A community workshop fits people who have lost their right hand below the elbow. Many of them cannot pay for a clinical prosthesis. It needs a 3D-printed myoelectric prosthetic hand, worn on the forearm and moved by motors when the wearer tenses a muscle. Each one is made to order for a single wearer. This is a cheap product: cost comes before grip strength and finish.

The wearer can give one reliable muscle signal, so the fingers must settle round an object without being steered joint by joint. The hand should point, pinch between thumb and index, and close round a bottle. It is used indoors and dry, next to sweating skin. The wearer's other hand must be able to cut power to every motor at once, and the hand must not move while it is being charged. Worn parts must be renewable with hand tools.

The forearm is scanned for each wearer. The first one measures about 52 x 37 mm near its end and 80 x 70 mm at the elbow. The arm should come out close to the length of the other one.

The workshop prints and assembles with volunteers. It cannot pay for moulds, and it has no machining centre.

| Need | Target or limit |
|---|---|
| Volume | 10 a year |
| End of forearm to middle fingertip, hand open | 260 mm at most |
| Mass with socket and battery | 1.4 kg at most |
| Lifted on one straight fingertip | 0.2 kg |
| Held in the whole hand | 0.5 kg bottle, about 65 mm across |
| Thumb-to-index pinch | 5 N at least |
| Open hand to fist | 1 s at most |
| Holding with all digits, per charge | 30 min at least |
| Push on the palm, or backward on a fingertip | 50 N without damage |

## Design

**Knocks size the joints, grips size the motors**

The longest finger reaches 96 mm from knuckle to tip. A 50 N push there puts 50 x 0.096 = 4.8 N m on the knuckle. Lifting 0.2 kg, with the load halfway along the fingertip, asks only 1.96 N x 0.0865 m = 0.17 N m. So the hinges need solid stops at straight, and the motors can be small.

**Five motors, and no room in front of the forearm**

One motor shared evenly by five digits would leave each a fifth of its pull, and the pinch near 1 N. Each digit therefore gets its own hobby servo: 1.0 N m at stall, 180° of travel, cheap and easily replaced.

The obvious place is a bay between forearm and wrist. A servo's flange is 54.5 mm long, and the wrist's screws and nuts reach about 25 mm behind the wrist bolt. With 200 mm of hand in front, that makes 280 mm against the 260 allowed. Laid crosswise, two to a layer, five servos need three 20 mm layers, which is no shorter. I put them round the forearm's end instead, on two bent plates. The forearm then ends 32 mm behind the wrist bolt. The price is bulk: the servo cases spread about 112 mm across.

**One servo curls three joints**

A bar linkage would fix the ratio between joints, so a finger would touch a bottle at one point and stop. Lines leave the joints free to share the motion. Each digit has a closing line on the palm side of its pins and an opening line on the back, both on one pulley.

The closing levers on a straight middle finger are 6, 3.3 and 3 mm from the knuckle outward; the opening levers are 4.2, 2.9 and 2.8 mm. Against 8 N in the opening line, the knuckle starts at 8 x 4.2 / 6 = 5.6 N, the middle joint at 7.0 N and the end joint at 7.5 N. The finger bends from the knuckle outward and wraps what it meets.

A return spring alone would have to stretch by the opening line's whole travel, about 15 mm, and a fingertip cap is only 15 to 20 mm long. The servo does the opening, and a small spring under the opening line's knot takes up slack.

The ring and little fingers stand on palm segments that fold 12° and 18° on one diagonal M8 bolt. The thumb's base folds 90° on another, which brings its pad to face the index's.

**Pulley radius: travel against pull**

A middle-finger fist takes 31.5 mm of closing line. In 180° that needs a radius of at least 31.5 / π = 10.0 mm. I use 10.5 mm, which takes 172°; a larger pulley would only lose pull. The thumb's is 9.5 mm.

The controller limits a servo to 1.75 A of its 2.5 A stall current, for 0.3 s at a time, so to 0.7 N m. That gives 0.7 / 0.0105 = 67 N of line pull. I estimate that six tenths, or 40 N, reaches the knuckle.

- **Pinch:** with the index knuckle at 87° its lever has grown to 12.8 mm. (40 x 12.8 - 8 x 4.2) / 81 mm = 5.9 N at the pad.
- **Lift:** 0.2 kg on the straight middle finger needs (0.17 + 0.034) / 0.006 = 34 N at the knuckle, and so 34 / 0.6 x 0.0105 = 0.60 N m at the servo.

The line is 0.8 mm braided polyethylene that bears 890 N, or about half at a knot, against 1.0 / 0.0054 = 185 N when a finger's opening line stalls its servo.

**Links that print, and stop at straight**

Moulds are ruled out at ten a year, and the palm's curved line channels could not be drilled. Palm and digits are filament-printed ABS. Links are printed solid and lying down, so their layers run along the finger. Each first and second link is two halves, dowelled and glued; this lets index and ring finger share every link piece beyond the first link's inner half.

Hinges are forks and tongues on 3 mm brass pins, glued in the fork and free in the tongue. Flat heels on the back stop them at straight. Under the 4.8 N m knock the tongue's heel bears 7.8 mm from the pin, which loads the pin with 615 N. Over 3 x 7.4 mm of fork that is 28 MPa. The little finger's smaller knuckle takes 50 x 0.080 / 0.0065 = 615 N over 3 x 6.4 mm, so 32 MPa, against about 35 MPa along the layers. That leaves little margin, and none once the heel's edge crushes: at the middle of its flat, 5.2 mm out, the load is 770 N and 40 MPa. That knuckle needs a thicker pin or wider fork cheeks. A knock on the little finger also turns its palm segment back onto lug corners only 4.5 mm off the fold bolt's axis. They take 50 x 0.104 / 0.0045 = 1,150 N on printed edges, which is the likeliest place to fail.

The palm is 17 mm thick and printed on its palm face. PTFE liners carry the closing lines round its bends. Rubber pads, 1.5 mm thick, cover fingertips and palm, because a bottle needs an estimated friction of 0.4 to 0.6, which bare ABS does not give.

**A wrist that does not rely on squeeze**

A 50 N push 70 mm beyond the wrist, with 350 N of line pull 5.5 mm off centre taken as adding to it, makes 5.4 N m. Held by friction alone, at 0.2 on four faces of 6 mm mean radius, that needs 1,100 N of bolt squeeze on plastic that creeps. Instead the palm's two lugs stand between two 4 mm steel rods. Their levers about the bolt are 8.4 and 7 mm, so each rod takes 5.4 / 0.0154 = 350 N, plus 175 N from the lines. Each seat reaches round only a quarter of its rod, so over two seats of 2.1 x 6 mm that is 21 MPa. A 50 N knock on a straight fingertip, 200 mm out, makes 10 N m; with the lines idle that is 650 N a rod, and 26 MPa.

The rods sit in a stainless channel inside an aluminium yoke. Brass rollers on them, and a PTFE sleeve round the wrist bolt's spacer, turn the lines toward the palm.

**Chassis and socket**

The plates are 2 mm aluminium 5052, laser-cut and bent by an outside shop. Stainless shoes keep the lines off their bends. The socket is PA12 sintered from the scan, 52 x 37 mm inside near its end and 80 x 70 mm at the elbow, with a 2.2 mm wall and two wings that spring over the elbow. Six M4 screws join it to the plates.

Bare, the two pulleys on the back could draw in a finger or a sleeve. A printed hood covers them. It stands on their servos' cases, is held by two M3 screws, and leaves the lines a mouth 6 mm high. The price is 5 mm more height than the battery case's lid.

**Battery, signal and leads**

Holding takes about 0.6 A a servo. Five draw 3 A, so a 2,000 mAh, 6 V NiMH pack lasts 2 / 3 h = 40 min. A rocker switch on the socket's case cuts the servo supply. Plugging in the charger holds the controller in reset. Each servo has its own resettable fuse.

One bought electrode unit in the socket reads the muscle. Servo leads loop outside the chassis and are gripped in notches under the case lid. Blocked ways keep the sensor's plug off the servos' headers, and the switch's plug off the pack's.

**Building it and renewing a line**

The socket is fitted out first, then the chassis with its servos. Digits are pinned together, threaded and hung on the palm, and the wrist is bolted. Only then is each line drawn to length and clamped at its pulley's rim, where it can be tightened later. Covers, guard, hood, pack and lid follow. To renew a line, the tip cap is prised off its two press-fit dowels.

**Check against the brief**

| Target | Verdict |
|---|---|
| 10 a year | No piece needs a mould or a machining centre; the hours of printing and assembly for ten are still to be worked out |
| Forearm end to fingertip, 260 mm | Met: 200.5 + 32.2 = 233 mm; match with the other arm to be measured on the wearer |
| Mass, 1.4 kg | Estimated at 1.1 to 1.3 kg; to be weighed |
| 0.2 kg on a fingertip | 0.60 of 0.7 N m by calculation; friction to be tested |
| 0.5 kg bottle | To be tested |
| Point, pinch, close round a bottle | Each digit has its own servo; choosing the grip from one muscle signal is left to the controller's software, to be tested |
| Pinch, 5 N | 5.9 N by calculation while tightening; what friction then holds at 0.6 A is to be tested |
| Fist in 1 s | Met: 172° at 400°/s is 0.43 s unloaded, and about 0.5 s against the 0.13 N m of opening line and friction |
| Holding, 30 min | 40 min by calculation with a fresh pack; to be tested |
| 50 N push | Missed backward on three digits: the ring and little fingers' palm segments stop on printed edges, and the thumb's base has only its line and its cover's edge to stop it at flat. Wrist seats up to 26 MPa, pin holes up to 40 MPa until the little finger's knuckle is strengthened, tip caps held only by their press fit; all to be tested once the stops named below are in |
| Motor stop; still while charging | Switch fitted; reset while charging to be tested |
| Worn parts renewed with hand tools | Met for lines, servos and pack, held by screws or press fits; glued pins and pads, and the liners behind those pins, to be tested |
| Low cost | Not costed; servos, sheet work and socket to be priced before release |

I accept these weak spots:

- Nothing locks a grip, so holding uses current.
- A flat pack takes about 14 hours to charge.
- There is no three-finger pinch.
- The guard over the palm-side pulleys stands 55.5 mm above the palm's pad, so the palm does not lie flat on a table.
- Nothing is sealed against water. For sweat that stays open: it can run out past the electrode unit, which needs a gasket under its flange, and through the 8 mm air hole in the socket's end, which needs a breathable membrane.

One need is still missed. To bear the 50 N knock backward, the ring and little segments and the thumb's base need solid stops at flat, fixed to the palm's back and reaching well beyond their bolts. A stop 15 mm beyond the fold bolt's axis would take 50 x 0.104 / 0.015 = 350 N from the little finger. Three things have to be worked out:

- the stops' material and thickness;
- a fixing that holds in the palm and clears the line channels, which lie less than 2 mm under its back;
- how far the back cover, and the covers that fold with these pieces, must be cut back to clear the stops.

The model below has neither these stops nor the stronger little-finger knuckle, and both must be in before it is released.

design.py (build123d, millimetres) builds the pieces and their assembly, and ends with product, the parts list, where each made piece names the folder of its shop programs. Its other words: bodies: what moves as one, the first standing still; joins: how the copies of a body hold; joints: a tree, each at 0 in the pose drawn; stops: copies that meet at the end of a range; couples: gears, screws, belts and cables; cables: drawn only; order: each copy with the way it comes from, and how far; show: about six seconds of the product at work; stands: false if it is held, hung or bolted down; mounted: what a wall, door or bench holds; yearly: how many are made in a year; spec: the ratings, loads, sizes and flows of such a product; drives: what moves each axis; tools: tool points with their payload. Part 1 of 3:

FILE: design.py
"""Myoelectric prosthesis of a right hand: five tendon-driven printed digits, five servos on a sheet chassis, and a socket."""
import math
from collections import namedtuple
from functools import cache
from itertools import accumulate

from build123d import *


# Sizes count from the middle of the wrist bolt: x toward the little finger, y toward the palm side, z toward the fingertips.
# Pairs of numbers are (x, z) unless they say otherwise.

# ---- Digits
Hinge = namedtuple("Hinge", "d tongue reach flex pin close open")  # link diameter, tongue width, nose beyond the pin, travel, pin length, the two lines' levers
Digit = namedtuple("Digit", "hinges links seams cap")  # pin to pin (last: to the cap), diameter at each seam, cap length
# Against the sprung opening line, the closing line has its best lever at the innermost hinge. A digit bends there first, then outward, and so wraps what it meets
MIDDLE = Digit((Hinge(19, 9, 7.8, 105, 17, 6, 4.2), Hinge(17, 8, 7, 85, 15, 3.3, 2.9), Hinge(15.5, 7, 6.4, 70, 15, 3, 2.8)), (39, 26, 12), (19, 16.5, 15.5), 19)
INDEX = Digit((Hinge(18, 9, 7.4, 105, 17, 6, 4.2), Hinge(16, 8, 6.6, 85, 15, 3.3, 2.9), Hinge(14.5, 7, 6, 70, 13, 3, 2.8)), (38, 24, 11.5), (18, 15.5, 14.5), 17.5)
RING = INDEX._replace(links=(36, 24, 11.5))
LITTLE = Digit((Hinge(16, 8, 6.5, 105, 15, 5.2, 3.8), Hinge(14.5, 7, 6, 85, 13, 3.2, 2.9), Hinge(13.5, 6.5, 5.5, 70, 13, 3, 2.8)), (32, 22, 11), (16, 14, 13.5), 15)
# The thumb folds first. Its end joint has half the knuckle's lever, and so stays straight while its pad presses
THUMB = Digit((Hinge(21, 11, 7, 70, 20, 5.8, 6.3), Hinge(20.5, 10, 8, 70, 20, 2.8, 5.6)), (37, 15), (22.5, 19), 20)
FIRST_HEAD = {MIDDLE: 20, INDEX: 19, RING: 19, LITTLE: 16, THUMB: 21}  # from the first link's seam to its outer pin
PLAY, SEAM_EDGE, CORNER_R, CHEEK_SWING, CHEEK_EDGE = 0.3, 0.3, 2, 0.7, 0.7  # between moving printed faces; chamfer at glued seams; covers' corners; how far a cheek swings out; its blunt edges
PIN_D, FORK_HOLE, TONGUE_HOLE, PIN_CHAMFER = 3, 3.1, 3.2, 0.3  # each pin is glued in its fork, and the tongue turns on it
LAND, LAND_RISE = 0.6, 0.2  # each heel stops its hinge at straight on a flat land, from this share of its reach outward; 50 N back on a tip gives 12 MPa along a fork's layers
LINE_D, CHANNEL_D, LINE_SLOT, ROOF, LIP_R = 0.8, 2.2, 2.4, 1.4, 3.5  # tendon, its channel, its slot in a tongue, the wall over that slot, a channel's rounded mouth
DOWEL_D, DOWEL_L, DOWEL_HOLE, DOWEL_X = 2, 6, 2.3, 4  # two dowels line up each glued seam
KEY_W, KEY_L, KEY_LINE = 7, 6.5, 0.4  # the outline of the key on a first link's palm side, from the seam
CAP_DOWEL_L, CAP_HOLE = 8, 1.97  # a tip cap is pressed onto two dowels without glue, and is prised off at its seam to renew a line
KNOT_WASHER, KNOT_ROOM, POCKET_D = (4, 1.7, 0.3), (3, 3.5), 4.4  # under each line's knot: outside, bore, thickness; the room in a cap: width, depth
# A spring keeps the opening line, and so both lines, taut with 8 N. It shuts after 1.8 mm: beyond that the servo holds an open digit against a knock
SPRING_D, SPRING_WIRE, SPRING_COILS, SPRING_FREE, SPRING_FITTED, SPRING_SEAT = 4, 0.45, 9, 15.2, 7.2, 3  # the last is its pocket in the end link
KNOT_H, TAKE_UP = 3.2, 2.5  # the knot on its washer, and how far it rises freely in the cap
SPRING_ROOM = SPRING_FITTED - SPRING_SEAT + KNOT_WASHER[2] + KNOT_H + TAKE_UP
Pad = namedtuple("Pad", "width length out along tilt turn")  # rubber on a flat of the cap, at these shares of its radius and length, turned about the digit
PAD_T, FINGER_PAD, THUMB_PAD = 1.5, Pad(6.5, 12, 0.72, 0.44, 10, 0), Pad(11, 14, 0.5, 0.66, 30, -50)  # the thumb's lies behind its nail, and faces the index's
NAIL_T, NAILS = 0.8, {"index": 0, "thumb": -38}  # each nail's turn about its tip
SHIELDED = ("index", "middle", "little")  # the ring finger has no knuckle cover
SHIELD_T, SHIELD_ARCH, SHIELD_LIFT, SHIELD_START, GLUE_LINE = 2, 5, 0.8, -5.5, 0.08  # knuckle cover: wall, height of its arch, its rear edges above the link, its rear end, the glue under it

# Where each digit's knuckle lies in the flat hand, and how far it is splayed
KNUCKLES = {"index": ((-37, 102.5), -6), "middle": ((-11.5, 104.5), 0), "ring": ((17, 94), 2), "little": ((41.5, 82), 10), "thumb": ((-62.5, 53.5), -57)}
THUMB_TWIST = -22
DIGITS = {"index": INDEX, "middle": MIDDLE, "ring": RING, "little": LITTLE, "thumb": THUMB}
# One pair of lines turns all of a digit's hinges. Angles: fold of the piece that carries it, then the hinges from the knuckle outward.
FIST = {"index": (0, 100, 75, 70), "middle": (0, 102, 75, 70), "ring": (4, 93, 78, 70), "little": (11, 84, 85, 70), "thumb": (90, 50, 45)}  # where the controller stops a digit that meets nothing
START = {name: (0,) * len(angles) for name, angles in FIST.items()} | {"index": (0, 44, 0, 0)}
CLOSED = {"index": 0, "middle": 1, "ring": 0.9, "little": 0.95, "thumb": 0}
POSE = {name: [a + CLOSED[name] * (b - a) for a, b in zip(START[name], FIST[name])] for name in DIGITS}

# ---- Palm
PALM_T, WRIST_EDGE, LUG_IN, LUG_OUT = 17, 8, 16.5, 24
PIVOT_D, PIVOT_BORE, PIVOT_LUG_R, PIVOT_ROOM, PIVOT_WINDOW = 8, 8.3, 8.1, 8.8, 5.5  # M8 pivots; room: axis to the palm's wall
NUT_SLOT = (13.3, 4.2)  # for a thin M8 nut: across flats, thickness
FOLD_AT, FOLD_LEAN = (37, 19), -39  # the diagonal bolt, from under its head
FOLD_RANGE = {"ring": 12, "little": 18, "thumb": 90}  # each finger stops short of its neighbour, and the thumb in line with the index
FOLD_NOTCH, FOLD_NUT, FOLD_BOLT_L = (7, 72.5), 75, 80  # along that bolt
LITTLE_LUGS, RING_LUGS, LUG_LEAD_IN = (7.3, 15, 35.5, 41.4), (41.7, 47.5, 66, 72.2), 1.2
THUMB_AT, THUMB_LEAN = (-38, 54.5), 176.5  # the thumb bolt, from the notch's upper end toward the wrist
THUMB_NOTCH, THUMB_SEAT, THUMB_NUT, THUMB_BOLT_L, THUMB_HEAD_BORE = 29.5, 38, -7.5, 50, 13.4
THUMB_LUGS = (0.3, 6, 23.5, 29.2)
WEB_BOTTOM, BLOCK_HALF = 85, 10  # the gap between index and middle knuckles; half width of a knuckle's block
PALM_TRACK, CHANNEL_BEND = 5.5, 10  # closing lines run this far on the palm side, opening lines on the back
THUMB_TRACK, MOUTH_L = 4, 1.6  # the closing channel starts lower in the thumb base, under a full lip; how deep a liner's mouth flares
LINER_D, LINER_BORE, LINER_STEP = 2, 1.4, 2.4  # PTFE tube in each bent closing channel, pushed in from the far end against a step, onto which the line draws it
SLEEVE_D, SLEEVE_BORE, SLEEVE_L, FOLD_SLEEVE_L, BUSH_HOLE = 10, 8.1, 29.3, 18, 10.2  # PTFE tube keeps the lines off the bolts, and is the thumb base's bush
ENTRY_X = {"thumb": -12, "index": -6, "middle": 0, "ring": 6, "little": 12}
CROSSING = {"thumb": 14, "ring": 53, "little": 25}  # where the lines cross each pivot bolt
PALM_WAYS = {"thumb": [(-12, 16), (-20, 39)], "index": [(-6, 13), (-35, 83.5)], "middle": [(0, 13), (-22.8, 76), (-11.5, 85)],
             "ring": [(6, 13), (-9, 50)], "little": [(9, 28.5)]}  # corners of the channels
SEGMENT_WAYS = {"ring": [(16.2, 70.5)], "little": [(37.5, 51.5)]}
PALM_PADS = {"palm": [(-22, 16), (16, 16), (17.5, 23), (-22, 72), (-4, 84), (-4, 90), (-19.5, 90), (-19.5, 83), (-28, 83), (-28, 89), (-43, 87.5), (-41, 62), (-24, 60)],
             "ring": [(13.5, 63), (19, 66), (22.5, 74), (23, 80.5), (10.5, 81), (10, 75), (6, 72)],
             "little": [(38, 38), (40.5, 39), (45.5, 68), (33, 70), (28.5, 59), (26.5, 52)]}  # rubber on the palm side

# ---- Covers: one crowned skin over the back of the hand, as heights above the palm at SKIN_X. A rib runs to each knuckle
SKIN_X = (-56, -46, -37, -26, -20, -13, -4, 5, 16, 28, 42, 56)
SKIN = {-16: (0.4, 0.8, 2, 5.6, 7.4, 8.4, 8.6, 8.3, 6.8, 4, 1.6, 0.5),
        14: (0.4, 1.2, 4.2, 6.5, 7.3, 8, 8.2, 7.9, 6.8, 4.8, 2.2, 0.5),
        44: (0.4, 2.6, 5.6, 6, 7.2, 7.8, 7, 7, 6.4, 5.4, 3.4, 0.8),
        74: (0.4, 3.2, 6.5, 4.4, 5.6, 7.2, 6.2, 5, 6, 4.8, 4.4, 1),
        104: (0.4, 2.8, 5.6, 2.8, 3.8, 6, 5, 3.2, 4.8, 3.4, 3.6, 1)}
THUMB_SKIN_X = (-74, -64, -54, -46, -38)
THUMB_SKIN = {6: (0.5, 1.2, 2.2, 2.6, 2.4), 33: (1.6, 4.4, 5.2, 4.2, 2.4), 60: (4, 6.4, 6.4, 4.4, 2)}
SEAM_T, SEAM_GAP, SEAM_END, TIP_R = 1.5, 0.5, 69, 0.6  # the diagonal seam: beyond its bolt, its width, its end along the bolt; the covers' sharp corners
COVER_SCREWS = {"back": [(-26, 80), (-24.5, 13), (18, 13)], "ring": [(12, 72)], "little": [(33.5, 55)], "thumb": [(-56, 34)]}
COVER_WALL, COVER_POCKET = 2.2, [(-35, 19), (29, 19), (-14, 73), (-39, 73)]  # the back cover is hollow between its screws
COVER_SCREW_L, COVER_HOLE, COVER_PILOT, COVER_HEAD, COVER_SINK, COVER_SINK_D = 16, 3.2, 2.4, 6, 0.3, 6.1

# ---- Wrist
WRIST_BOLT_D, WRIST_BOLT_L, WRIST_BORE, SPACER_D, LUG_FIT = 6, 65, 6.2, 8, 0.05  # the lugs are sanded to this fit
WRIST_WASHER = (12, 6.4, 1.6)
LUG_FOOT, FOOT_LEAD_IN, SPACER_CHAMFER = 10, 0.8, 0.2
YOKE_T, YOKE_W, YOKE_IN, YOKE_BOTTOM, YOKE_CORNER, YOKE_HOLE = 2.5, 20, LUG_OUT + LUG_FIT, -16, 5, 6.4
YOKE_TOP = WRIST_EDGE - 0.1
YOKE_SCREW_X = 8
GUIDE_T, GUIDE_W, GUIDE_OUT, GUIDE_BOTTOM = 1.5, 18, LUG_IN - LUG_FIT, YOKE_BOTTOM + YOKE_T
GUIDE_CHEEK = [(12.5, -8.5), (12.5, -3), (5.5, 7.5)]  # (y, z) above its bend
ROD_D, ROD_L, ROD_HOLE, ROD_Z = 4, 45, 4.1, -7  # two steel rods, shut in between the yoke's ears
ROLLER_D = 5  # brass tube on each rod turns the lines toward the palm
ROD_Y = PALM_TRACK + (ROLLER_D + LINE_D) / 2

# ---- Chassis
SHEET_T, BEND_R, EDGE_R, M4_HOLE, M3_HOLE = 2, 2, 2, 4.5, 3.4
CHASSIS_HALF, BACK_Y, FRONT_Y, FLANGE_Y, BACK_END = 33.5, -23, 29, 2, -106
TAB_LAP, FLANGE_TOP = 14, -21  # both plates' tabs reach TAB_LAP past the wrist's middle
FRONT_HALF, FLARE_Z, FLARE, FLARE_L = 32.5, -84, 8, 76  # the palm-side plate follows the forearm
BACK_SOCKET_SCREWS = [(x, z) for x in (-20, 20) for z in (-86, -99)]
FRONT_SOCKET_SCREWS = [(-14, -69), (14, -69)]  # from the flare's bend
# Windows between the servos' feet and screws: plate, middle, width, length
WINDOW_R, WINDOWS = 4, [("front", 6.5, -40, 13, 18), ("front", 0, -66, 24, 24), ("flare", -20, -32, 12, 28), ("flare", 19, -32, 14, 28),
                        ("back", 11, -48, 22, 28), ("back", 0, -93, 26, 16)]
FLANGE_TAPER = (-75, -15)  # from this z the back plate's flanges fall to this y at its end
SHOE_T, SHOE_W, SHOE_LAP, SHOE_X = 0.8, 28, 9, {"back": -6.5, "front": -1.5}  # polished stainless strip carries the lines over each plate's bend
KEEPER, KEEPERS = (20, 14, 1), {"index": -13, "thumb": -13, "ring": -2}  # plates under the pulleys, 0.5 off their flanges, keep a slack line in its track: size; each one's x
# A hood over the palm side's pulleys and lines is the skid on which the forearm lies. Its left skirt stands on the thumb servo's case
GUARD_X, GUARD_Z, GUARD_TOP, GUARD_WALL, GUARD_ENDS_R, GUARD_SIDES_R = (-28.6, 16.1), (-122, -23.5), 65.5, 1.6, 12, 5
GUARD_MOUTH, GUARD_REAR_X, GUARD_WEB, GUARD_RIB = 11, (-18, 14), 8, (-78, 6)  # the lines' opening above the plate; the rear wall between two servos, and its webs; the roof's rib: z, height
GUARD_LUG, GUARD_SCREWS = (10, 2), [("front", 20.5, -33.5), ("front", 20.5, -77), ("flare", -2, -46)]  # a lug's width and thickness
# A hood over the back's two pulleys stands on their servos' cases. Its end walls reach down between the cases
HOOD_X, HOOD_Z, HOOD_H, HOOD_ENDS_X, HOOD_MOUTH, HOOD_SCREWS = (-35, 9), (-59.5, -16.5), 37.5, (-29.5, 3.5), 6, [(-15, -68), (-2, -68)]
CLINCH_HOLE, CLINCH_D, CLINCH_H, CLINCH_SHANK = 4.2, 6.3, 1.5, 0.9  # self-clinching nut M3
STRAP_W, STRAP_T, STRAP_Z, STRAP_END, STRAP_SCREW = 20, 1, -61, -17, (-9, -65)  # its screws at (y, z)

# ---- Servos, about the output shaft at the flange's underside: x along the case, z toward the horn
SERVO_L, SERVO_W, SERVO_SHAFT_IN, SERVO_DEEP, SERVO_LOW = 40.5, 20, 10.25, 26.5, 21
SERVO_FLANGE_L, SERVO_FLANGE_T, SERVO_HOLES, SERVO_HOLE_D = 54.5, 2.5, (48.5, 10), 4.2  # the standard servo's hole pattern
SERVO_DECK, SERVO_BOSS, SERVO_SEAMS, LEAD_UP, GROMMET = 8, 10.5, (-4, -18), 3.5, 4
SERVO_SLOPE, SERVO_STEP = 4, (1.5, 1)  # the gear cover falls away beyond the shaft; the low case's floor is stepped in at both ends: length, depth
SPLINE_D, SPLINE_ROOT, SPLINE_TEETH, SPLINE_TOP = 5.9, 5.4, 25, 14.5  # the 25-tooth servo spline
SERVO_MID = SERVO_L / 2 - SERVO_SHAFT_IN
SERVO_STAND = 16  # shaft above its plate
HORN_D, HORN_T, HORN_HUB, HORN_PILOT, HORN_SCREW_R = 28, 2, 9, 1, 7
HORN_TOP, HORN_HOLES = SPLINE_TOP + HORN_T, (11.5, 8, 1.5)  # its spare holes: radius, count, diameter
# The closing line's track lies between two full flanges, over 4 mm deep. Its upper walls rise at SLOPE, and so print without support
PULLEY_R, PULLEY_BORE, CLOSE_Z, TRACK_W, OPEN_DEEP, SLOPE, PULLEY_RIM = 14.5, 6.2, 1.8, 1.2, 2.6, 0.7, 2.9  # the last is from the opening line to the outer face
Tracks = namedtuple("Tracks", "close open open_z")  # radii of the closing and the opening line, and the opening line's height
FINGER_TRACKS, THUMB_TRACKS = Tracks(10.5, 5.4, 6.7), Tracks(9.5, 7.6, 7.4)
TRACKS = {name: THUMB_TRACKS if name == "thumb" else FINGER_TRACKS for name in DIGITS}
CLAMP_R, CLAMP_W, CLAMP_IN, CLAMP_GAP, CLAMP_PILOT = 10, 6, 2.7, 0.5, 1.7  # a seat on the rim for each line's clamp screw, this far in from a face; the line as squeezed
CLAMP_WASHER, CLAMP_LEAD = (5, 2.2, 0.3), 135  # at half stroke the closing line's screw stands this far round from the elbow's side
HITCH_R, HITCH_TURNS = 1.3, 4
ANGLE_W, ANGLE_FOOT_W, ANGLE_FOOT_L, ANGLE_H, ANGLE_BOLT, ANGLE_STEP = 7.5, 10, 16, 25.5, 11.5, 5.5
NUT_STRIP_W, NUT_STRIP_L, NUT_STRIP_T, FLANGE_THREAD = 6.5, 16.5, 3, 3
# plate, flange's x, shaft's z on that plate, way of the shaft along x, depth of the case, angles on the horn's side of the flange
Mount = namedtuple("Mount", "plate x z way deep over")
MOUNTS = {"index": Mount("back", -39.7, -38, 1, SERVO_LOW, True), "middle": Mount("back", 13.5, -38, -1, SERVO_DEEP, False),
          "thumb": Mount("front", -34.5, -42, 1, SERVO_DEEP, True), "ring": Mount("flare", -29, -22, 1, SERVO_DEEP, True),
          "little": Mount("flare", 25, -22, -1, SERVO_DEEP, True)}

# ---- Socket and what it carries
SOCKET = [(-30, 27, -17, 23), (-65, 28, -17.5, 23.5), (-100, 29.5, -18.5, 25.5), (-135, 32, -22, 30.5), (-170, 35.5, -26, 34.5), (-205, 38.5, -30, 37.5),
          (-240, 41, -33, 40), (-265, 42, -34, 41), (-285, 42, -29.5, 36.5), (-300, 42, -32, 39)]  # z, half width, back, front
SOCKET_WALL, SOCKET_TIP_R, BOSS_D, INSERT_D, INSERT_L, RIM_R = 2.2, 13, 10, 5, 5, 0.8
# Two wings spring over the elbow's condyles and close 9 mm behind them; a strap across the back of the elbow keeps them from spreading.
WRIST_Z, WING_W, WING_R, BRIMS = 298, 44, 16, (-232, -248)  # the brim is cut lower on the thumb's side, where the elbow bends
EYE_Z, EYE_T, EYE_X, EYE_BAR, EYE_RIM = -283, 2.5, 27, 4, 3
ELBOW_STRAP_W, ELBOW_STRAP_X = 16, 46
EYE_Y = (SOCKET[-2][2] + EYE_T / 2, SOCKET[-2][3] - EYE_T / 2)
CASE_W, CASE_L, CASE_H, CASE_WALL, CASE_CORNER, CASE_AT = 76, 122, 35, 1.3, 3.5, (0, -54, -168.5)  # for board, pack and switch; placed by its rim
LID_T, LID_RIB, LID_INSERT, DRIVER_HOLE = 1.5, 2, (4, 4), 5
BOARD_W, BOARD_L, BOARD_T, BOARD_CORNER, BOARD_AT, BOARD_HOLES, BOARD_HOLE_D, POST_D = 62, 52, 1.6, 3, (0, -28.5, -136), (54, 44), 3.2, 6.5
HEADROOM = BOARD_AT[1] - BOARD_T - CASE_AT[1]  # from the board to the lid
SERVO_PLUGS = {name: (-24.5 + 9.25 * k, 5.5) for k, name in enumerate(("ring", "thumb", "index", "middle", "little"))}  # (x, y) on the board
POWER_PLUG, SWITCH_PLUG, SENSOR_PLUG, CHARGE_PLUG, TRIMMER = (25.2, -12), (14.3, -12), (-17.8, -22), (27, 5.5), (1.9, -9.1)  # the last is the screw that sets the muscle threshold
Connector = namedtuple("Connector", "ways pitch pin hole wire key", defaults=[None])  # square pin, its hole in the board, the wires' diameter, a way that has no pin and is plugged
LEAD, POWER = Connector(3, 2.54, 0.64, 1.2, 1.2), Connector(2, 3.96, 1.14, 1.7, 2)  # KK 254 and VH
CHARGE = LEAD._replace(ways=2)
SIGNAL, SWITCHED = LEAD._replace(ways=4, key=3), POWER._replace(ways=3, key=2)  # so the sensor's plug fits no servo's header, and the switch's not the pack's
CONNECTORS = [*[("Lead", LEAD, place) for place in SERVO_PLUGS.values()], ("Sensor", SIGNAL, SENSOR_PLUG),
              ("Power", POWER, POWER_PLUG), ("Switch", SWITCHED, SWITCH_PLUG), ("Charge", CHARGE, CHARGE_PLUG)]
PIN_ROW, PIN_TAIL, PIN_TOP, CONTACT_GRIP = -0.5, 3.2, 10.7, 0.02  # a header's pins: from its middle, below and above its seat; how much a contact closes on them
PACK_W, PACK_L, PACK_T, PACK_Z, CRADLE_X = 72.5, 52, 14.5, -195, 20  # five IEC R6 cells side by side, in a shrunk sleeve
SWITCH_AT, SWITCH_HOLE, SWITCH_TABS, SWITCH_WIRE = (-CASE_W / 2, -44.5, -144), (19.2, 12.9), 7, 17.1  # its tabs end this far behind the panel's face
JACK_AT, JACK_THREAD, JACK_HOLE, JACK_DEEP = (-CASE_W / 2, -41.5, -120.5), 8, 8.3, 13  # DC socket 5.5 x 2.1, through which the pack is charged in its place
SENSOR_AT, SENSOR_TILT, SENSOR_BODY, SENSOR_DEEP, SENSOR_SCREWS = (0, 42, -200), 5, (20, 34), 7, 44
SENSOR_FLANGE, CONTACT_PITCH = 3.5, 12
PILOT_D = 2.3  # for 2.9 mm thread-forming screws

# ---- Lines and leads, as (x, y, z)
HEADER_H, PLUG_H, CRIMP_H, CONTACT_WALL, CONTACT_FLOAT = 3.2, 15, 12, 0.5, 0.2  # a contact floats in its cavity, and so finds its pin
LEAD_RISE = {"thumb": 8, "index": 4, "middle": 5, "ring": 8, "little": 8}
LEAD_WAYS = {"middle": [(22, -33, -12.5), (-21, -23, -11.5), (-36, -8, -17), (-42, -4, -45), (-56, -12, -75), (-53, -16, -92), (-30, -31, -102), (-8, -42, -96)],
             "index": [(-42, -6, -6), (-44, 8, -12), (-50, 2, -45), (-61, -10, -69), (-68, -15, -93), (-42, -32, -103), (-18, -44, -98)],
             "thumb": [(-54, 28, -21), (-58, 12, -45), (-69, -10, -69), (-82, -11, -87), (-60, -32, -104), (-30, -46, -99)],
             "ring": [(-52, 28, -86), (-44, -8, -108), (-43, -46, -104)], "little": [(47, 28, -86), (39, -8, -100), (34, -40, -100)]}
SENSOR_WAY = [(-26, 47, -198), (-37, 24, -170), (-43, -12, -159), (-48, -49.6, -158.5)]
LEAD_RUN, SENSOR_NOTCH, WIRE_BEND = 10, 6.3, 3.5  # a lead runs straight for so long before the case; the depth of the sensor lead's slit; a wire's bends, in diameters

LOW = (Align.CENTER, Align.CENTER, Align.MIN)
HIGH = (Align.CENTER, Align.CENTER, Align.MAX)


# ---------------------------------------------------------------- frames
def leaning(at, lean):
    return Pos(at[0], 0, at[1]) * Rot(0, lean, 0)


FOLD = leaning(FOLD_AT, FOLD_LEAN)  # z along the bolt, x toward the piece that folds
THUMB_FOLD = leaning(THUMB_AT, THUMB_LEAN)
PIVOT = {"ring": FOLD, "little": FOLD, "thumb": THUMB_FOLD}
KNUCKLE = {name: leaning(*place) * Rot(0, 0, THUMB_TWIST if name == "thumb" else 0) for name, place in KNUCKLES.items()}
BACK_FACE = Plane.XZ.offset(PALM_T / 2)
# A plate's frame lies on its outer face: x and z as the hand's, y toward the palm side
PLATES = {"back": Pos(0, BACK_Y, 0), "front": Pos(0, FRONT_Y, 0), "flare": Pos(0, FRONT_Y, FLARE_Z) * Rot(FLARE, 0, 0)}
OUTWARD = {"back": -1, "front": 1, "flare": 1}
PLATE_CORNER = {"back": (BACK_Y, YOKE_BOTTOM), "front": (FRONT_Y, YOKE_BOTTOM - SHEET_T)}  # (y, z) outside the bend to each plate's tab
BOARD, CASE, PACK = (Pos(at) * Rot(90, 0, 0) for at in (BOARD_AT, CASE_AT, (0, CASE_AT[1] + PACK_T, PACK_Z)))
SWITCH, JACK = (Pos(at) * Rot(0, -90, 0) for at in (SWITCH_AT, JACK_AT))
SENSOR = Pos(SENSOR_AT) * Rot(SENSOR_TILT - 90, 0, 0)
PALM_FACE = Pos(0, PALM_T / 2 + PAD_T, 0) * Rot(90, 0, 0)  # the pads' outer face


def spot(frame, x=0, y=0, z=0):
    return (frame * Pos(x, y, z)).position


def way(frame, direction=(0, 0, 1)):
    return spot(frame, *direction) - frame.position


def plan(frame, across, along):
    """A point of a leaning frame, as (x, z) of the flat hand."""
    point = spot(frame, across, 0, along)
    return point.X, point.Z


def on_plate(plate, x, z):
    """A frame on a plate's outer face, with z pointing out."""
    return PLATES[plate] * Pos(x, 0, z) * Rot(-90 * OUTWARD[plate], 0, 0)


def servo_frame(mount):
    return PLATES[mount.plate] * Location(Plane((mount.x, OUTWARD[mount.plate] * SERVO_STAND, mount.z), (0, 0, -1), (mount.way, 0, 0)))


def plate_side(mount):
    """The sign of the servo's own y that points to its plate."""
    return -mount.way * OUTWARD[mount.plate]


def angle_frames(mount):
    face, way = (SERVO_FLANGE_T, 1) if mount.over else (0, -1)
    side = plate_side(mount)
    return [servo_frame(mount) * Location(Plane((SERVO_MID + end * SERVO_HOLES[0] / 2, side * SERVO_STAND, face), (0, 0, way), (0, -side, 0))) for end in (-1, 1)]


def foot_holes(*plates):
    """Frames on the plates' outer faces at the bolts of the servo angles."""
    return [frame * Pos(ANGLE_BOLT, 0, 0) for mount in MOUNTS.values() if mount.plate in plates for frame in angle_frames(mount)]


def base_of(digit):
    """From a knuckle's pin back to the face of the piece that carries it."""
    return -digit.hinges[0].reach - PLAY


def track(hinge, side):
    """Where a line's channel meets a hinge. side 1: the closing line, which bears on the channel's outer wall; -1: the opening line."""
    return hinge.close - (CHANNEL_D - LINE_D) / 2 if side > 0 else -hinge.open


def to_knuckle(name, corners, side):
    """A way through these corners of the flat hand and on to the digit's knuckle."""
    digit = DIGITS[name]
    last = track(digit.hinges[0], side) if side > 0 or name == "thumb" else -PALM_TRACK
    start = THUMB_TRACK if side > 0 and name == "thumb" else side * PALM_TRACK
    rise, end = (last - start) / len(corners), lip_centre(digit.hinges[0]).Y if side > 0 else base_of(digit)
    return [*[Vector(x, start + k * rise, z) for k, (x, z) in enumerate(corners)], spot(KNUCKLE[name], 0, last, end + 1)]


def palm_way(name, side):
    """The corners of a line's channel through the palm."""
    corners = [(ENTRY_X[name], WRIST_EDGE - 1), *PALM_WAYS[name]]
    if name not in PIVOT:
        return to_knuckle(name, corners, side)
    return [Vector(x, side * PALM_TRACK, z) for x, z in (*corners, plan(PIVOT[name], -PIVOT_ROOM + 1, CROSSING[name]))]


def carrier_way(name, side):
    """The same through a piece that folds; the thumb base's channels are straight."""
    return to_knuckle(name, [plan(PIVOT[name], PIVOT_WINDOW - 1, CROSSING[name]), *SEGMENT_WAYS.get(name, [])], side)


def rounded(corners, radius):
    """Points and directions along a line that runs straight between the corners and turns each of them on an arc."""
    corners = [Vector(corner) for corner in corners]
    heads = [(b - a).normalized() for a, b in zip(corners, corners[1:])]
    out = [(corners[0], heads[0])]
    for corner, before, after in zip(corners[1:], heads, heads[1:]):
        lead = max(radius * math.tan(math.radians(before.get_angle(after)) / 2), 0.3)
        out += [(corner - before * lead, before), (corner + after * lead, after)]
    return [*out, (corners[-1], heads[-1])]


def channel_path(corners):
    points = rounded(corners, CHANNEL_BEND)
    with BuildLine() as path:
        for k, ((start, head), (end, _)) in enumerate(zip(points, points[1:])):
            if k % 2:
                TangentArc(start, end, tangent=head)
            else:
                Line(start, end)
    return path.wire()


def teardrop(d):
    """A lying bore that prints without support: its roof rises at 45 degrees toward -y and is cut off flat."""
    side, roof = d / 2 * math.sqrt(0.5), d / 2 + 0.2
    with BuildSketch() as section:
        with BuildLine():
            Polyline((-side, -side), (roof - 2 * side, -roof), (2 * side - roof, -roof), (side, -side))
            ThreePointArc((side, -side), (0, d / 2), (-side, -side))
        make_face()
    return section.sketch


def trimmed(corners, start, end):
    """A way whose ends, which stand 1 mm out of their faces, lie this far inside them."""
    return [corners[0] + (corners[1] - corners[0]).normalized() * (1 + start), *corners[1:-1], corners[-1] + (corners[-2] - corners[-1]).normalized() * (1 + end)]


def mouth(place, inward, bore, depth):
    """The flare at a channel's start, where a line comes in at an angle. It runs on outward at its full width."""
    rim = bore / 2 + LIP_R - math.sqrt(LIP_R ** 2 - depth ** 2)
    with BuildPart() as flare:
        with BuildSketch(Plane.XZ):
            with BuildLine():
                Polyline((bore / 2, depth), (bore / 2, depth + 1), (0, depth + 1), (0, -rim), (rim, -rim), (rim, 0))
                RadiusArc((bore / 2, depth), (rim, 0), -LIP_R)
            make_face()
        revolve(axis=Axis.Z)
    return Plane(place, z_dir=inward) * flare.part


def channel(corners, lined=False):
    path = channel_path(trimmed(corners, LINER_STEP, -1) if lined else corners)
    with BuildPart() as tube:
        sweep(Plane(path @ 0, x_dir=Vector(0, 1, 0).cross(path % 0), z_dir=path % 0) * teardrop(CHANNEL_D), path)
        if lined:
            add(mouth(path @ 0 - (path % 0) * LINER_STEP, path % 0, LINER_BORE, MOUTH_L))
    return tube.part


def liner_path(name, segment=False):
    """A liner ends just inside its channel, and short of a knuckle's lip."""
    return channel_path(trimmed(carrier_way(name, 1) if segment else palm_way(name, 1), LINER_STEP, 0.5))


def liner(name, segment=False):
    path = liner_path(name, segment)
    with BuildPart() as tube:
        with BuildSketch(Plane(path @ 0, z_dir=path % 0)):
            Circle(LINER_D / 2)
            Circle(LINER_BORE / 2, mode=Mode.SUBTRACT)
        sweep(path=path)
    return tube.part


# ---------------------------------------------------------------- digits
# A hinge is drawn in (y, z) with its pin at the origin and the link's body toward -z.
def nose_waste(hinge, fork=False):
    """What comes off round a fork's cheeks or a tongue: square on the back, where a land stops the hinge at straight, and round on the palm side."""
    far, reach, swing, land = hinge.d, hinge.reach, hinge.d / 2 + CHEEK_SWING, hinge.reach + LAND_RISE
    mitre = math.tan(math.radians(hinge.flex / 2 + 2))
    heel = (-math.sqrt(swing ** 2 - land ** 2), land)
    with BuildSketch() as waste:
        with BuildLine():
            Polyline((reach, 0), (reach, -reach * mitre), (far, -far * mitre), (far, far), (-far, far), *([(-far, 0), (-swing, 0)] if fork else [(-far, land), heel]))
            if fork:
                RadiusArc((-swing, 0), heel, swing)
            Polyline(heel, (-LAND * reach, land), (LAND_RISE - LAND * reach, reach), (0, reach))
            RadiusArc((0, reach), (reach, 0), reach)
        make_face()
    return waste.sketch


def shoulder_waste(hinge):
    """What comes off where the other link's nose turns."""
    far, floor = hinge.d, -hinge.reach - PLAY
    over = math.radians(max(hinge.flex - 88, 0))
    knee = floor * math.tan(over / 2)
    with BuildSketch() as waste:
        Polygon((-far, floor), (knee, floor), (far, floor - (far - knee) * math.tan(over)), (far, far), (-far, far), align=None)
    return waste.sketch


def line_slot(hinge, roofed):
    """The opening line's part of the slot in a tongue."""
    back = ROOF - hinge.d / 2 if roofed else -hinge.d
    with BuildSketch() as slot:
        with Locations((back, -hinge.reach - PLAY)):
            Rectangle(hinge.close - back, hinge.d + 1, align=Align.MIN)
    return slot.sketch


def lip_centre(hinge, tongue=False):
    """The closing line bends over a round lip at each mouth. In a fork or a knuckle's block it lies deep enough for half the hinge's travel; in a link's tongue it stands out into the slot."""
    y, floor, leave = hinge.close + LINE_D / 2 + LIP_R, hinge.reach + PLAY, math.radians(hinge.flex / 2 + 2)
    return Vector(y, -floor if tongue else -max(floor, (y - LIP_R * math.cos(leave)) * math.tan(leave)) - LIP_R * math.sin(leave))


def taut(wheels):
    """Ends and directions of the straight runs of a line round these (centre, radius); a positive radius keeps the centre on the line's left."""
    runs = []
    for (a, radius_a), (b, radius_b) in zip(wheels, wheels[1:]):
        head = (b - a).normalized().rotate(Axis.Z, -math.degrees(math.asin((radius_b - radius_a) / (b - a).length)))
        runs += [(centre + head.rotate(Axis.Z, -90) * radius, head) for centre, radius in ((a, radius_a), (b, radius_b))]
    return runs


def closing_way(hinge, centre, start, slot=None):
    """The closing line's passage, whose outer wall runs from start onto its lip without a step. With a tongue's slot, a hub stays round the pin."""
    (_, head), (touch, _) = taut([(start, 0), (centre, -LIP_R)])
    inner, top, far = start - Vector(CHANNEL_D, 0), centre + Vector(0, LIP_R), hinge.d
    past = inner + head * ((-hinge.reach - inner.Y) / head.Y)
    close_r, open_r = hinge.close - LINE_D / 2, hinge.open - LINE_D / 2
    with BuildSketch() as passage:
        with BuildLine():
            Polyline(top, (far, top.Y), (far, far), (past.X, far), past, inner, start, touch)
            RadiusArc(touch, top, LIP_R)
        make_face()
        if slot:
            add(slot)
            with BuildLine():
                ThreePointArc((0, open_r), (-open_r, 0), (0, -open_r))
                ThreePointArc((0, -open_r), (close_r, 0), (0, open_r))
            make_face(mode=Mode.SUBTRACT)
    return passage.sketch


def link_outline(hinge, length, seam_d, edge=SEAM_EDGE, past=1):
    """Half the section of a link, from its glued seam at 0 to beyond its pin at length."""
    rim, seam_rim, end = hinge.d / 2, seam_d / 2, length + hinge.reach + past
    with BuildSketch(Plane.XZ) as outline:
        with BuildLine():
            Polyline((rim, length), (rim, end), (0, end), (0, 0), *[(seam_rim - edge, 0)] * bool(edge), (seam_rim, edge))
            if hinge.d == seam_d:
                Line((seam_rim, edge), (rim, length))
            else:
                Spline((seam_rim, edge), (rim, length), tangents=((0, 1), (0, 1)))
        make_face()
    return outline.sketch


def seam_track(digit, link, side):
    """Where a line's channel crosses a link's seam, on its straight way from mouth to mouth; in the end link, where its knot lies."""
    if link == len(digit.links) - 1:
        return side * digit.seams[-1] / 6
    inner, outer = digit.hinges[link:link + 2]
    near, far = (-lip_centre(inner, link > 0).Y, -lip_centre(outer).Y) if side > 0 else (inner.reach, outer.reach)
    return track(inner, side) + (track(outer, side) - track(inner, side)) * (seam_at(digit, link) - near) / (digit.links[link] - near - far)


def key_line(hinge, length, seam_d):
    with BuildPart() as groove:
        with BuildSketch(Plane.XZ):
            Rectangle(KEY_W, 2 * KEY_L)
            Rectangle(KEY_W - 2 * KEY_LINE, 2 * (KEY_L - KEY_LINE), mode=Mode.SUBTRACT)
        extrude(amount=-seam_d)
        revolve(link_outline(hinge._replace(d=hinge.d - 2 * KEY_LINE), length, seam_d - 2 * KEY_LINE, edge=0), Axis.Z, mode=Mode.SUBTRACT)
    return groove.part


def link_half(digit, link, hinge, length, fork):
    """Half a link, standing on its seam's face."""
    side_view = Plane.YZ.shift_origin((0, 0, length))
    with BuildPart() as half:
        revolve(link_outline(hinge, length, digit.seams[link]), Axis.Z)
        if link == 0 and digit != THUMB:
            add(key_line(hinge, length, digit.seams[link]), mode=Mode.SUBTRACT)
        extrude(side_view * nose_waste(hinge, fork), hinge.d, both=True, mode=Mode.SUBTRACT)
        if fork:
            extrude(side_view * shoulder_waste(hinge), hinge.tongue / 2 + PLAY, both=True, mode=Mode.SUBTRACT)
            blunt = math.sqrt((hinge.d / 2) ** 2 - (hinge.tongue / 2 + PLAY + CHEEK_EDGE) ** 2)
            with Locations(*[(0, side * (blunt + hinge.d / 2), length - hinge.reach - PLAY) for side in (-1, 1)]):
                Box(hinge.d, hinge.d, 2 * hinge.d, align=LOW, mode=Mode.SUBTRACT)
        else:
            for side in (-1, 1):
                extrude(side_view.offset(side * hinge.tongue / 2) * shoulder_waste(hinge), side * hinge.d, mode=Mode.SUBTRACT)
        wall = Vector(seam_track(digit, link, 1) + CHANNEL_D / 2, -length)
        extrude(side_view * closing_way(hinge, lip_centre(hinge, not fork), wall, None if fork else line_slot(hinge, roofed=True)), LINE_SLOT / 2, both=True, mode=Mode.SUBTRACT)
        start, end = Vector(0, seam_track(digit, link, -1), 0), Vector(0, track(hinge, -1), length - hinge.reach)
        with Locations(Plane(start, z_dir=end - start)):
            Cylinder(CHANNEL_D / 2, 2 * (end - start).length, mode=Mode.SUBTRACT)
        if link == len(digit.links) - 1:
            with Locations((0, seam_track(digit, link, -1))):
                Cylinder(POCKET_D / 2, SPRING_SEAT, align=LOW, mode=Mode.SUBTRACT)
        with GridLocations(2 * DOWEL_X, 0, 2, 1):
            Cylinder(DOWEL_HOLE / 2, DOWEL_L / 2 + 0.2, align=LOW, mode=Mode.SUBTRACT)
        with Locations(side_view):
            Cylinder((FORK_HOLE if fork else TONGUE_HOLE) / 2, 2 * hinge.d, mode=Mode.SUBTRACT)
    return half.part


def seam_at(digit, link):
    """From a link's inner pin to its glued seam."""
    last = link == len(digit.links) - 1
    return digit.links[link] if last else digit.links[0] - FIRST_HEAD[digit] if link == 0 else digit.links[link] / 2


def root_half(digit, link):
    return link_half(digit, link, digit.hinges[link], seam_at(digit, link), fork=link == 0)


def head_half(digit, link):
    return link_half(digit, link, digit.hinges[link + 1], digit.links[link] - seam_at(digit, link), fork=True)


def cap_outline(digit, grow=0):
    rim, top = digit.seams[-1] / 2 + grow, digit.cap + grow
    with BuildSketch(Plane.XZ) as outline:
        with BuildLine():
            Polyline((0, top), (0, 0), (rim - SEAM_EDGE, 0), (rim, SEAM_EDGE))
            Spline((rim, SEAM_EDGE), (0.9 * rim, 0.5 * top), (0.62 * rim, 0.87 * top), (0, top), tangents=((0, 1), (-1, 0)))
        make_face()
    return outline.sketch


def pad_seat(digit):
    pad = THUMB_PAD if digit == THUMB else FINGER_PAD
    return Rot(0, 0, pad.turn) * Pos(0, pad.out * digit.seams[-1] / 2, pad.along * digit.cap) * Rot(pad.tilt - 90, 0, 0)


def tip_cap(digit):
    """Covers the two knots and the spring."""
    knot = seam_track(digit, len(digit.links) - 1, 1)
    with BuildPart() as cap:
        revolve(cap_outline(digit), Axis.Z)
        split(bisect_by=Plane(pad_seat(digit)), keep=Keep.BOTTOM)
        with BuildSketch():
            Rectangle(KNOT_ROOM[0], 2 * knot)
            with Locations((0, knot)):
                Circle(POCKET_D / 2)
        extrude(amount=KNOT_ROOM[1], mode=Mode.SUBTRACT)
        with Locations((0, -knot)):
            Cylinder(POCKET_D / 2, SPRING_ROOM, align=LOW, mode=Mode.SUBTRACT)
            with Locations((0, 0, SPRING_ROOM)):
                Cone(POCKET_D / 2, 0.5, POCKET_D / 2, align=LOW, mode=Mode.SUBTRACT)
        with GridLocations(2 * DOWEL_X, 0, 2, 1):
            Cylinder(CAP_HOLE / 2, CAP_DOWEL_L - DOWEL_L / 2 + 1, align=LOW, mode=Mode.SUBTRACT)
    return cap.part


def tip_pad(size):
    with BuildPart() as pad:
        with BuildSketch():
            SlotOverall(size.length, size.width, rotation=90)
        extrude(amount=PAD_T)
    return pad.part


def nail(digit):
    width, root, end = 0.62 * digit.seams[-1], 0.25 * digit.cap, 0.95 * digit.cap
    with BuildPart() as plate:
        revolve(cap_outline(digit, NAIL_T), Axis.Z)
        with BuildSketch(Plane.XZ.offset(1)) as shape:
            with Locations((0, root)):
                Trapezoid(width, end - root, 84, align=(Align.CENTER, Align.MIN))
            fillet(shape.vertices().group_by(Axis.Y)[-1], 0.3 * width)
            fillet(shape.vertices().group_by(Axis.Y)[0], 0.15 * width)
        extrude(amount=digit.seams[-1], mode=Mode.INTERSECT)
        revolve(cap_outline(digit), Axis.Z, mode=Mode.SUBTRACT)
    return plate.part


def arch(z, wide, high, foot):
    with BuildSketch(Plane.XY.offset(z)) as section:
        with BuildLine():
            curve = EllipticalCenterArc((0, -foot), wide, high, start_angle=180, arc_size=180)
            Line(curve @ 0, curve @ 1)
        make_face()
    return section.sketch


def knuckle_cover(digit):
    """The shield on the back of a first link, about the knuckle's pin. It rises toward the back cover, and is glued on by a pad."""
    knuckle, rim, seam = digit.hinges[0], digit.hinges[0].d / 2, seam_at(digit, 0)
    pad, end = knuckle.reach + 2, digit.links[0] - digit.hinges[1].reach - 2 * PLAY
    rows = [(SHIELD_START - 1, rim + 1.2, SHIELD_ARCH, rim + SHIELD_LIFT), (pad, rim + 1.4, SHIELD_ARCH, rim - 0.6), (end + 1, rim + 0.4, SHIELD_ARCH, rim - 4.6)]
    with BuildPart() as cover:
        loft([arch(*row) for row in rows])
        loft([arch(z, wide - SHIELD_T, high - SHIELD_T + 0.5, foot - 0.5) for z, wide, high, foot in rows[:2]], mode=Mode.SUBTRACT)
        with Locations((0, 1 - rim, pad)):
            Box(knuckle.tongue, 3, seam - pad + 4, align=(Align.CENTER, Align.CENTER, Align.MIN))
        with BuildSketch(Plane.XZ) as shape:
            with BuildLine():
                Polyline((rim + 0.5, seam - 6), (rim + 0.5, SHIELD_START), (-rim - 0.5, SHIELD_START), (-rim - 0.5, seam - 6))
                Spline((-rim - 0.5, seam - 6), (-0.62 * rim, end - 4), (0, end), (0.62 * rim, end - 4), (rim + 0.5, seam - 6), tangents=((0, 1), (0, -1)))
            make_face()
            fillet(shape.vertices().group_by(Axis.Y)[0], CORNER_R)
        extrude(amount=2 * rim, mode=Mode.INTERSECT)
        with Locations((0, 0, seam)):
            Cylinder(rim + GLUE_LINE, seam - SHIELD_START, align=HIGH, mode=Mode.SUBTRACT)
        head = digit.hinges[1]._replace(d=digit.hinges[1].d + 2 * GLUE_LINE)
        revolve(Pos(0, 0, seam) * link_outline(head, FIRST_HEAD[digit], digit.seams[0] + 2 * GLUE_LINE, edge=0), Axis.Z, mode=Mode.SUBTRACT)
    return cover.part


def hinge_pin(length):
    with BuildPart() as pin:
        Cylinder(PIN_D / 2, length)
        chamfer(pin.edges().filter_by(GeomType.CIRCLE), PIN_CHAMFER)
    return pin.part


def make_index_first_root(): return root_half(INDEX, 0)
def make_ring_first_root(): return root_half(RING, 0)
def make_finger_first_head(): return head_half(INDEX, 0)  # index and ring finger share their outer pieces
def make_finger_second_root(): return root_half(INDEX, 1)
def make_finger_second_head(): return head_half(INDEX, 1)
def make_finger_end_link(): return root_half(INDEX, 2)
def make_finger_tip(): return tip_cap(INDEX)
def make_middle_first_root(): return root_half(MIDDLE, 0)
def make_middle_first_head(): return head_half(MIDDLE, 0)
def make_middle_second_root(): return root_half(MIDDLE, 1)
def make_middle_second_head(): return head_half(MIDDLE, 1)
def make_middle_end_link(): return root_half(MIDDLE, 2)
def make_middle_tip(): return tip_cap(MIDDLE)
def make_little_first_root(): return root_half(LITTLE, 0)
def make_little_first_head(): return head_half(LITTLE, 0)
def make_little_second_root(): return root_half(LITTLE, 1)
def make_little_second_head(): return head_half(LITTLE, 1)
def make_little_end_link(): return root_half(LITTLE, 2)
def make_little_tip(): return tip_cap(LITTLE)
def make_thumb_first_root(): return root_half(THUMB, 0)
def make_thumb_first_head(): return head_half(THUMB, 0)
def make_thumb_end_link(): return root_half(THUMB, 1)
def make_thumb_tip(): return tip_cap(THUMB)
def make_index_nail(): return nail(INDEX)
def make_thumb_nail(): return nail(THUMB)
def make_finger_pad(): return tip_pad(FINGER_PAD)
def make_thumb_pad(): return tip_pad(THUMB_PAD)
def make_take_up_spring(): return ring(SPRING_D, SPRING_D - 2 * SPRING_WIRE, SPRING_FITTED)
def make_index_knuckle_cover(): return knuckle_cover(INDEX)
def make_middle_knuckle_cover(): return knuckle_cover(MIDDLE)
def make_little_knuckle_cover(): return knuckle_cover(LITTLE)
def make_pin_13(): return hinge_pin(13)
def make_pin_15(): return hinge_pin(15)
def make_pin_17(): return hinge_pin(17)
def make_pin_20(): return hinge_pin(20)


# ---------------------------------------------------------------- palm
def knuckle_relief(name):
    """What a first link sweeps out of the piece that carries it, in the flat hand's frame."""
    hinge = DIGITS[name].hinges[0]
    with BuildPart() as relief:
        for waste in (shoulder_waste(hinge), nose_waste(hinge)):
            extrude(Plane.YZ * waste, hinge.d / 2 + 3.5, both=True)
    return KNUCKLE[name] * relief.part


def knuckle_tongue(name):
    """Its square heel meets the fork's floor as the cheeks' heels meet the block, and takes most of a backward push."""
    hinge = DIGITS[name].hinges[0]
    with BuildPart() as tongue:
        with BuildSketch(Plane.YZ):
            with Locations((0, -hinge.reach - 4)):
                Rectangle(2 * hinge.reach, 2 * hinge.reach + 5, align=(Align.CENTER, Align.MIN))
            add(nose_waste(hinge), mode=Mode.SUBTRACT)
            Circle(TONGUE_HOLE / 2, mode=Mode.SUBTRACT)
        extrude(amount=hinge.tongue / 2, both=True)
    return KNUCKLE[name] * tongue.part


def knuckle_slot(name):
    hinge = DIGITS[name].hinges[0]
    centre = lip_centre(hinge)
    with BuildPart() as slot:
        extrude(Plane.YZ * closing_way(hinge, centre, centre - Vector(LIP_R + 0.1, 0.3), line_slot(hinge, roofed=False)), LINE_SLOT / 2, both=True)
    return KNUCKLE[name] * slot.part


def block_top(name, left=-BLOCK_HALF, right=BLOCK_HALF):
    """The two upper corners of a knuckle's block, from the little finger's side to the thumb's."""
    return [plan(KNUCKLE[name], x, base_of(DIGITS[name])) for x in (right, left)]

def lug_waste(name):
    """What comes off round a pivot bolt. Two corners of a segment's lug meet the palm's wall, flat and fully folded."""
    half, turn = PALM_T / 2, math.radians(FOLD_RANGE[name])
    with BuildSketch() as waste:
        with Locations((SEAM_T + SEAM_GAP, 0)):
            Rectangle(PALM_T, PALM_T + 2, align=(Align.MAX, Align.CENTER))
        Circle(PIVOT_LUG_R, mode=Mode.SUBTRACT)
        if name != "thumb":
            heel = (PIVOT_ROOM - half * math.sin(turn)) / math.cos(turn)
            Polygon((half, half + 1), (-heel, half + 1), (-heel, half), (-PIVOT_LUG_R + 0.3, 1.5), (0.1 - PIVOT_ROOM, -4.5), (-4, -6.5), (half, 0), align=None, mode=Mode.SUBTRACT)
        else:
            Rectangle(half, half + 1, align=Align.MIN, mode=Mode.SUBTRACT)
    return waste.sketch


def nut_slot():
    """A thin M8 nut drops in from the back of the hand."""
    with BuildSketch() as slot:
        RegularPolygon(NUT_SLOT[0] / 2, 6, major_radius=False, rotation=30)
        Rectangle(NUT_SLOT[0], PALM_T, align=(Align.CENTER, Align.MAX))
    return slot.sketch


def screw_pilots(cover):
    return [BACK_FACE * Pos(place) for place in COVER_SCREWS[cover]]


def wrist_lug():
    """Its foot drops in between the guide rods, and its shoulders sit on them."""
    with BuildSketch() as lug:
        with Locations((0, -LUG_FOOT)):
            Rectangle(PALM_T, LUG_FOOT + WRIST_EDGE, align=(Align.CENTER, Align.MIN))
        with Locations((-ROD_Y, ROD_Z), (ROD_Y, ROD_Z)):
            Circle(ROD_HOLE / 2, mode=Mode.SUBTRACT)
            Rectangle(ROD_HOLE, LUG_FOOT, align=(Align.CENTER, Align.MAX), mode=Mode.SUBTRACT)
        chamfer(lug.vertices().group_by(Axis.Y)[0], FOOT_LEAD_IN)
        Circle(WRIST_BORE / 2, mode=Mode.SUBTRACT)
    return lug.sketch


def thumb_stop():
    """A ledge in the palm's notch, on which the palm face of a thumb lug lands at the end of the fold.."""
    half = PALM_T / 2
    with BuildSketch() as ledge:
        Polygon((-PIVOT_ROOM, half / 3), (-half, half / 2), (-half, half), (-PIVOT_ROOM, half), align=None)
    return ledge.sketch


def make_palm():
    half = PALM_T / 2
    index_top, middle_top = block_top("index", left=-12, right=10), block_top("middle")
    with BuildPart() as palm:
        with BuildSketch(Plane.XZ):
            Polygon((-43.5, WRIST_EDGE), (LUG_OUT + 1, WRIST_EDGE), plan(FOLD, -14, 0), plan(FOLD, 9.5, 0), plan(FOLD, 13, 4), plan(FOLD, 13, FOLD_NOTCH[0]),
                    *[plan(FOLD, -PIVOT_ROOM, along) for along in FOLD_NOTCH], plan(FOLD, 9, FOLD_NOTCH[1]), *middle_top,
                    (middle_top[1][0], WEB_BOTTOM), (index_top[0][0] + 0.5, WEB_BOTTOM), *index_top,
                    plan(THUMB_FOLD, half, 0), plan(THUMB_FOLD, -PIVOT_ROOM, 0), plan(THUMB_FOLD, -PIVOT_ROOM, THUMB_NOTCH), plan(THUMB_FOLD, half, THUMB_NOTCH), align=None)
        extrude(amount=half, both=True)
        for x in (LUG_IN, -LUG_OUT):
            extrude(Plane.YZ.offset(x) * wrist_lug(), LUG_OUT - LUG_IN, dir=(1, 0, 0))
        for start, end in (THUMB_LUGS[:2], THUMB_LUGS[2:]):
            extrude(Plane(THUMB_FOLD).offset(start - PLAY) * thumb_stop(), end - start + 2 * PLAY, dir=way(THUMB_FOLD))
        for name in ("index", "middle"):
            add(knuckle_relief(name), mode=Mode.SUBTRACT)
            add(knuckle_tongue(name))
            add(knuckle_slot(name), mode=Mode.SUBTRACT)
        # the little finger's cover and the thumb's dip past these two corners as they fold
        with Locations(FOLD * Rot(0, 0, FOLD_RANGE["little"] + 2) * Pos(0, PLAY - half, -1)):
            Box(2 * PALM_T, half, FOLD_NOTCH[0] + 2, align=(Align.CENTER, Align.MAX, Align.MIN), mode=Mode.SUBTRACT)
        with BuildSketch(Plane(THUMB_FOLD).offset(THUMB_NOTCH - 1)):
            with Locations((1, 0)):
                Rectangle(PALM_T, 2 * PALM_T, align=(Align.MIN, Align.CENTER))
            Circle(half - PLAY, mode=Mode.SUBTRACT)
            Rectangle(half - PLAY, PALM_T, align=Align.MIN, mode=Mode.SUBTRACT)
        extrude(amount=20, mode=Mode.SUBTRACT)
        # pivot bolts and their nuts
        with Locations(FOLD * Pos(0, 0, -1)):
            Cylinder(PIVOT_BORE / 2, FOLD_BOLT_L + 2, align=LOW, mode=Mode.SUBTRACT)
        extrude(Plane(FOLD).offset(FOLD_NUT) * nut_slot(), NUT_SLOT[1], mode=Mode.SUBTRACT)
        with Locations(THUMB_FOLD * Pos(0, 0, THUMB_SEAT)):
            Cylinder(PIVOT_BORE / 2, THUMB_BOLT_L + 1, align=HIGH, mode=Mode.SUBTRACT)
        extrude(Plane(THUMB_FOLD).offset(THUMB_SEAT) * teardrop(THUMB_HEAD_BORE), 10, dir=way(THUMB_FOLD), mode=Mode.SUBTRACT)
        extrude(Plane(THUMB_FOLD).offset(THUMB_NUT) * nut_slot(), NUT_SLOT[1], mode=Mode.SUBTRACT)
        for name in DIGITS:
            for side in (-1, 1):
                add(channel(palm_way(name, side), lined=side > 0), mode=Mode.SUBTRACT)
        with Locations(*screw_pilots("back")):
            Hole(COVER_PILOT / 2, COVER_SCREW_L - 3)
    return palm.part


def palm_segment(name, lugs, outline):
    """A piece of the palm that folds on the diagonal bolt; outline runs from its lower lug round to its upper one."""
    with BuildPart() as segment:
        with BuildSketch(Plane.XZ) as shape:
            Polygon(plan(FOLD, -PIVOT_ROOM, lugs[0]), *outline, plan(FOLD, -PIVOT_ROOM, lugs[3]), plan(FOLD, -PIVOT_ROOM, lugs[2]), plan(FOLD, PIVOT_WINDOW, lugs[2]),
                    plan(FOLD, PIVOT_WINDOW, lugs[1]), plan(FOLD, -PIVOT_ROOM, lugs[1]), align=None)
            fillet([shape.vertices().sort_by_distance(plan(FOLD, -PIVOT_ROOM, along))[0] for along in lugs], LUG_LEAD_IN)
        extrude(amount=PALM_T / 2, both=True)
        extrude(Plane(FOLD) * lug_waste(name), FOLD_BOLT_L, mode=Mode.SUBTRACT)
        with Locations(FOLD):
            Cylinder(PIVOT_BORE / 2, FOLD_BOLT_L, align=LOW, mode=Mode.SUBTRACT)
        add(knuckle_relief(name), mode=Mode.SUBTRACT)
        add(knuckle_tongue(name))
        add(knuckle_slot(name), mode=Mode.SUBTRACT)
        for side in (-1, 1):
            add(channel(carrier_way(name, side), lined=side > 0), mode=Mode.SUBTRACT)
        with Locations(*screw_pilots(name)):
            Hole(COVER_PILOT / 2, COVER_SCREW_L - 3)
    return segment.part


def make_ring_segment():
    return palm_segment("ring", RING_LUGS, [plan(FOLD, 9, RING_LUGS[0]), (21.5, 63.5), (25, 73), *block_top("ring", -9, 9), (7.5, 78), plan(FOLD, 4.5, RING_LUGS[3])])


def make_little_segment():
    return palm_segment("little", LITTLE_LUGS, [plan(FOLD, 12.5, LITTLE_LUGS[0]), *block_top("little", -9, 8.5), (28, 66), plan(FOLD, 11, LITTLE_LUGS[3])])


def make_thumb_base():
    half, lugs = PALM_T / 2, THUMB_LUGS
    with BuildPart() as base:
        with Locations(KNUCKLE["thumb"] * Pos(0, 0, base_of(THUMB))):
            Cone(7.5, THUMB.hinges[0].d / 2 - 0.5, 14, align=HIGH)
        with BuildSketch(Plane.XZ):
            Polygon(plan(THUMB_FOLD, -PIVOT_ROOM, lugs[0]), plan(THUMB_FOLD, 16.5, lugs[0]), (-63, 39), (-63, 33.5), (-57, 28), plan(THUMB_FOLD, 10, lugs[3]),
                    plan(THUMB_FOLD, -PIVOT_ROOM, lugs[3]), align=None)
        extrude(amount=half, both=True)
        Box(200, PALM_T, 200, mode=Mode.INTERSECT)
        extrude(Plane(THUMB_FOLD) * lug_waste("thumb"), THUMB_NOTCH, mode=Mode.SUBTRACT)
        with Locations(THUMB_FOLD * Pos(PIVOT_WINDOW, 0, lugs[1])):
            Box(PALM_T, PALM_T + 2, lugs[2] - lugs[1], align=(Align.MAX, Align.CENTER, Align.MIN), mode=Mode.SUBTRACT)
        add(knuckle_relief("thumb"), mode=Mode.SUBTRACT)
        add(knuckle_tongue("thumb"))
        Box(200, PALM_T, 200, mode=Mode.INTERSECT)
        add(knuckle_slot("thumb"), mode=Mode.SUBTRACT)
        with Locations(THUMB_FOLD * Pos(0, 0, lugs[0])):
            Cylinder(half * math.sqrt(2) + 2 * PLAY, PALM_T, align=HIGH, mode=Mode.SUBTRACT)  # clears the palm's corner
            Cylinder(BUSH_HOLE / 2, THUMB_NOTCH, align=LOW, mode=Mode.SUBTRACT)
        for side, depth in ((-1, 0.7 * LIP_R), (1, LIP_R)):  # the lines touch these channels only on the lips at their ends
            start, end = carrier_way("thumb", side)
            inward = (end - start).normalized()
            add(channel([start, end]), mode=Mode.SUBTRACT)
            add(mouth(start + inward * 2, inward, CHANNEL_D - 0.1, depth), mode=Mode.SUBTRACT)
        with Locations(*screw_pilots("thumb")):
            Hole(COVER_PILOT / 2, COVER_SCREW_L - 3)
    return base.part


def palm_pad(name):
    with BuildPart() as pad:
        with BuildSketch() as outline:
            Polygon(*PALM_PADS[name], align=None)
            fillet(outline.vertices(), CORNER_R)
        extrude(amount=PAD_T)
    return pad.part


def make_palm_pad(): return palm_pad("palm")
def make_ring_pad(): return palm_pad("ring")
def make_little_pad(): return palm_pad("little")


# ---------------------------------------------------------------- covers
@cache
def skin(thumb):
    """The crowned solid from which the covers are cut."""
    stations, rows = (THUMB_SKIN_X, THUMB_SKIN) if thumb else (SKIN_X, SKIN)
    floor = -PALM_T / 2
    with BuildPart() as solid:
        for z, heights in rows.items():
            crown = [(x, floor - height) for x, height in zip(stations, heights)]
            with BuildSketch(Plane.XY.offset(z)):
                with BuildLine():
                    add(Edge.make_spline([Vector(point) for point in crown], parameters=list(stations)))
                    Polyline(crown[-1], (stations[-1], floor + 1), (stations[0], floor + 1), crown[0])
                make_face()
        loft()
    return solid.part


def screw_seats(cover):
    """Frames at the tops of a cover's countersunk heads."""
    tops = [min(point.Y for point, _ in skin(cover == "thumb").find_intersection_points(Axis((x, 0, z), (0, -1, 0)))) for x, z in COVER_SCREWS[cover]]
    return [Pos(x, round(top + COVER_SINK, 1), z) * Rot(90, 0, 0) for (x, z), top in zip(COVER_SCREWS[cover], tops)]


def cover_plate(name, outline, hollow=None):
    with BuildPart() as cover:
        extrude(BACK_FACE * outline, 12, dir=(0, -1, 0))
        add(skin(name == "thumb"), mode=Mode.INTERSECT)
        if hollow:
            add(hollow, mode=Mode.SUBTRACT)
        with Locations(*screw_seats(name)):
            CounterSinkHole(COVER_HOLE / 2, COVER_SINK_D / 2, 12, 90)
    return cover.part
